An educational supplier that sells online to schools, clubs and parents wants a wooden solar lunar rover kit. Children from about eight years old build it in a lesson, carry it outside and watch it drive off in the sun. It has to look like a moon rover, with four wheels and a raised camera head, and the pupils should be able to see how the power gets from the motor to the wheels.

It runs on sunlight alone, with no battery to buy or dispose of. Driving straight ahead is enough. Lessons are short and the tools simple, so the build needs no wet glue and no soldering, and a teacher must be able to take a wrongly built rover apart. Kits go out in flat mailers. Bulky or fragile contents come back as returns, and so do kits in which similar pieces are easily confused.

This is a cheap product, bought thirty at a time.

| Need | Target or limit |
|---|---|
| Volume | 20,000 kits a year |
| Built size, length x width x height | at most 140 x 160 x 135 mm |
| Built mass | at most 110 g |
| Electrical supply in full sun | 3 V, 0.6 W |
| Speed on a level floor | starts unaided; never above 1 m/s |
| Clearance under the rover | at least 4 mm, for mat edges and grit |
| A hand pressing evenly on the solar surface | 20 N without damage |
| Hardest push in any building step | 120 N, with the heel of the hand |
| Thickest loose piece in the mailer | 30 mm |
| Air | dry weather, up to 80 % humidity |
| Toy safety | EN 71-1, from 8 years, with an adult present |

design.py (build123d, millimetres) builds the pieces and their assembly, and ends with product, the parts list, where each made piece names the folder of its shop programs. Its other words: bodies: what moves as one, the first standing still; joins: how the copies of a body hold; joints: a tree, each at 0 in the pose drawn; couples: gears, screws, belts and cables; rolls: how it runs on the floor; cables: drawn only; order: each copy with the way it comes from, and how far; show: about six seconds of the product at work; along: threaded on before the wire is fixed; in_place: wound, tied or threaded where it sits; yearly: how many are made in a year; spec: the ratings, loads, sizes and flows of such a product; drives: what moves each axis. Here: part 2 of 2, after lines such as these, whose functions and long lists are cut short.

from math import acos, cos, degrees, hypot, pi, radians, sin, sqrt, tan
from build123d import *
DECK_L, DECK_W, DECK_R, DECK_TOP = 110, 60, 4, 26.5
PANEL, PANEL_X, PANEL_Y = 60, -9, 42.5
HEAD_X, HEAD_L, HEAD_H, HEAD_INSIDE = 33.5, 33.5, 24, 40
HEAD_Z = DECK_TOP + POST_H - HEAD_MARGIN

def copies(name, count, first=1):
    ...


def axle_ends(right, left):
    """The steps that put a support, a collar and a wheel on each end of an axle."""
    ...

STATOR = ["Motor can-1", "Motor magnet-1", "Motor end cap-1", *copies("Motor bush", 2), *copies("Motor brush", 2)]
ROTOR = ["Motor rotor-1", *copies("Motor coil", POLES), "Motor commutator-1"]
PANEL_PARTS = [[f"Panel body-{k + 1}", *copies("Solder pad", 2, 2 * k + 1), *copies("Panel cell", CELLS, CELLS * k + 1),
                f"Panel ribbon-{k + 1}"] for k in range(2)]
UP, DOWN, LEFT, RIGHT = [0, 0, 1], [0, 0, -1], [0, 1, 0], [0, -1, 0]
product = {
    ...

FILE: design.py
    "order": [
        {"put": ["Deck-1"]},
        {"put": ["V bracket-1"], "from": UP, "travel": 10},
        {"put": copies("Bracket screw", 2), "from": DOWN, "travel": 10},
        {"put": ["Terminal housing-1", *copies("Terminal button", 2), *copies("Terminal contact", 2)], "from": UP, "travel": 15},
        {"put": ["Terminal screw-1"], "from": UP, "travel": 20},
        {"put": ["Terminal nut-1"], "from": DOWN, "travel": 10},
        # Gear and wheels are pressed home on the bench, with the axle standing on its far end; then its supports plug into the deck
        {"group": "front set", "steps": [{"put": ["Axle-1"]}, {"put": ["Axle gear-1"], "from": RIGHT, "travel": 35}, *axle_ends(1, 2)]},
        {"put": ["@front set"], "from": DOWN, "travel": 15},
        {"group": "rear set", "steps": [{"put": ["Axle-2"]}, *axle_ends(3, 4)]},
        {"put": ["@rear set"], "from": DOWN, "travel": 15},
        # The pinion is pushed on to its stop with the shaft's far end backed, so that the rotor isn't moved
        {"group": "motor", "steps": [{"put": [*STATOR, *ROTOR]}, {"put": ["Pinion-1"], "from": RIGHT, "travel": 12}]},
        {"put": ["@motor"], "from": UP, "travel": 30},
        {"group": "mast", "steps": [{"put": ["Motor strip-1"]}, {"put": ["Mast post-1"], "from": RIGHT, "travel": 10},
                                    {"put": ["Mast post-2"], "from": LEFT, "travel": 10}]},
        {"put": ["@mast"], "from": UP, "travel": 30},
        {"put": ["Strip screw-1"], "from": UP, "travel": 10},
        {"put": ["Gear cover-1"], "from": UP, "travel": 15},
        {"put": copies("Cover screw", 2), "from": DOWN, "travel": 10},
        {"group": "head", "steps": [{"put": ["Head side-1"]}, {"put": ["Head floor-1"], "from": LEFT, "travel": 10},
                                    {"put": ["Head plate-1"], "from": LEFT, "travel": 45}, {"put": ["Head plate-2"], "from": LEFT, "travel": 45},
                                    {"put": ["Head side-2"], "from": LEFT, "travel": 10}]},
        {"put": ["@head"], "from": UP, "travel": 10},
        {"put": copies("Panel pad", 2), "from": UP, "travel": 10},
        {"put": copies("Pad screw", 2), "from": UP, "travel": 10},
        {"put": copies("Tape", 2), "from": UP, "travel": 10},
        *[{"put": parts, "from": UP, "travel": 10} for parts in PANEL_PARTS],
        {"put": ["Cable tie-1"], "in_place": "tied"},
    ],
    "show": [{"move": {"front axle": 720}, "seconds": 6, "steady": True}],
    "spec": {"grams": 95, "size": [DECK_L / 2 + HEAD_X + HEAD_L, 2 * PANEL_Y + PANEL, HEAD_Z + HEAD_H], "volts": 3, "watts": 0.6},
}
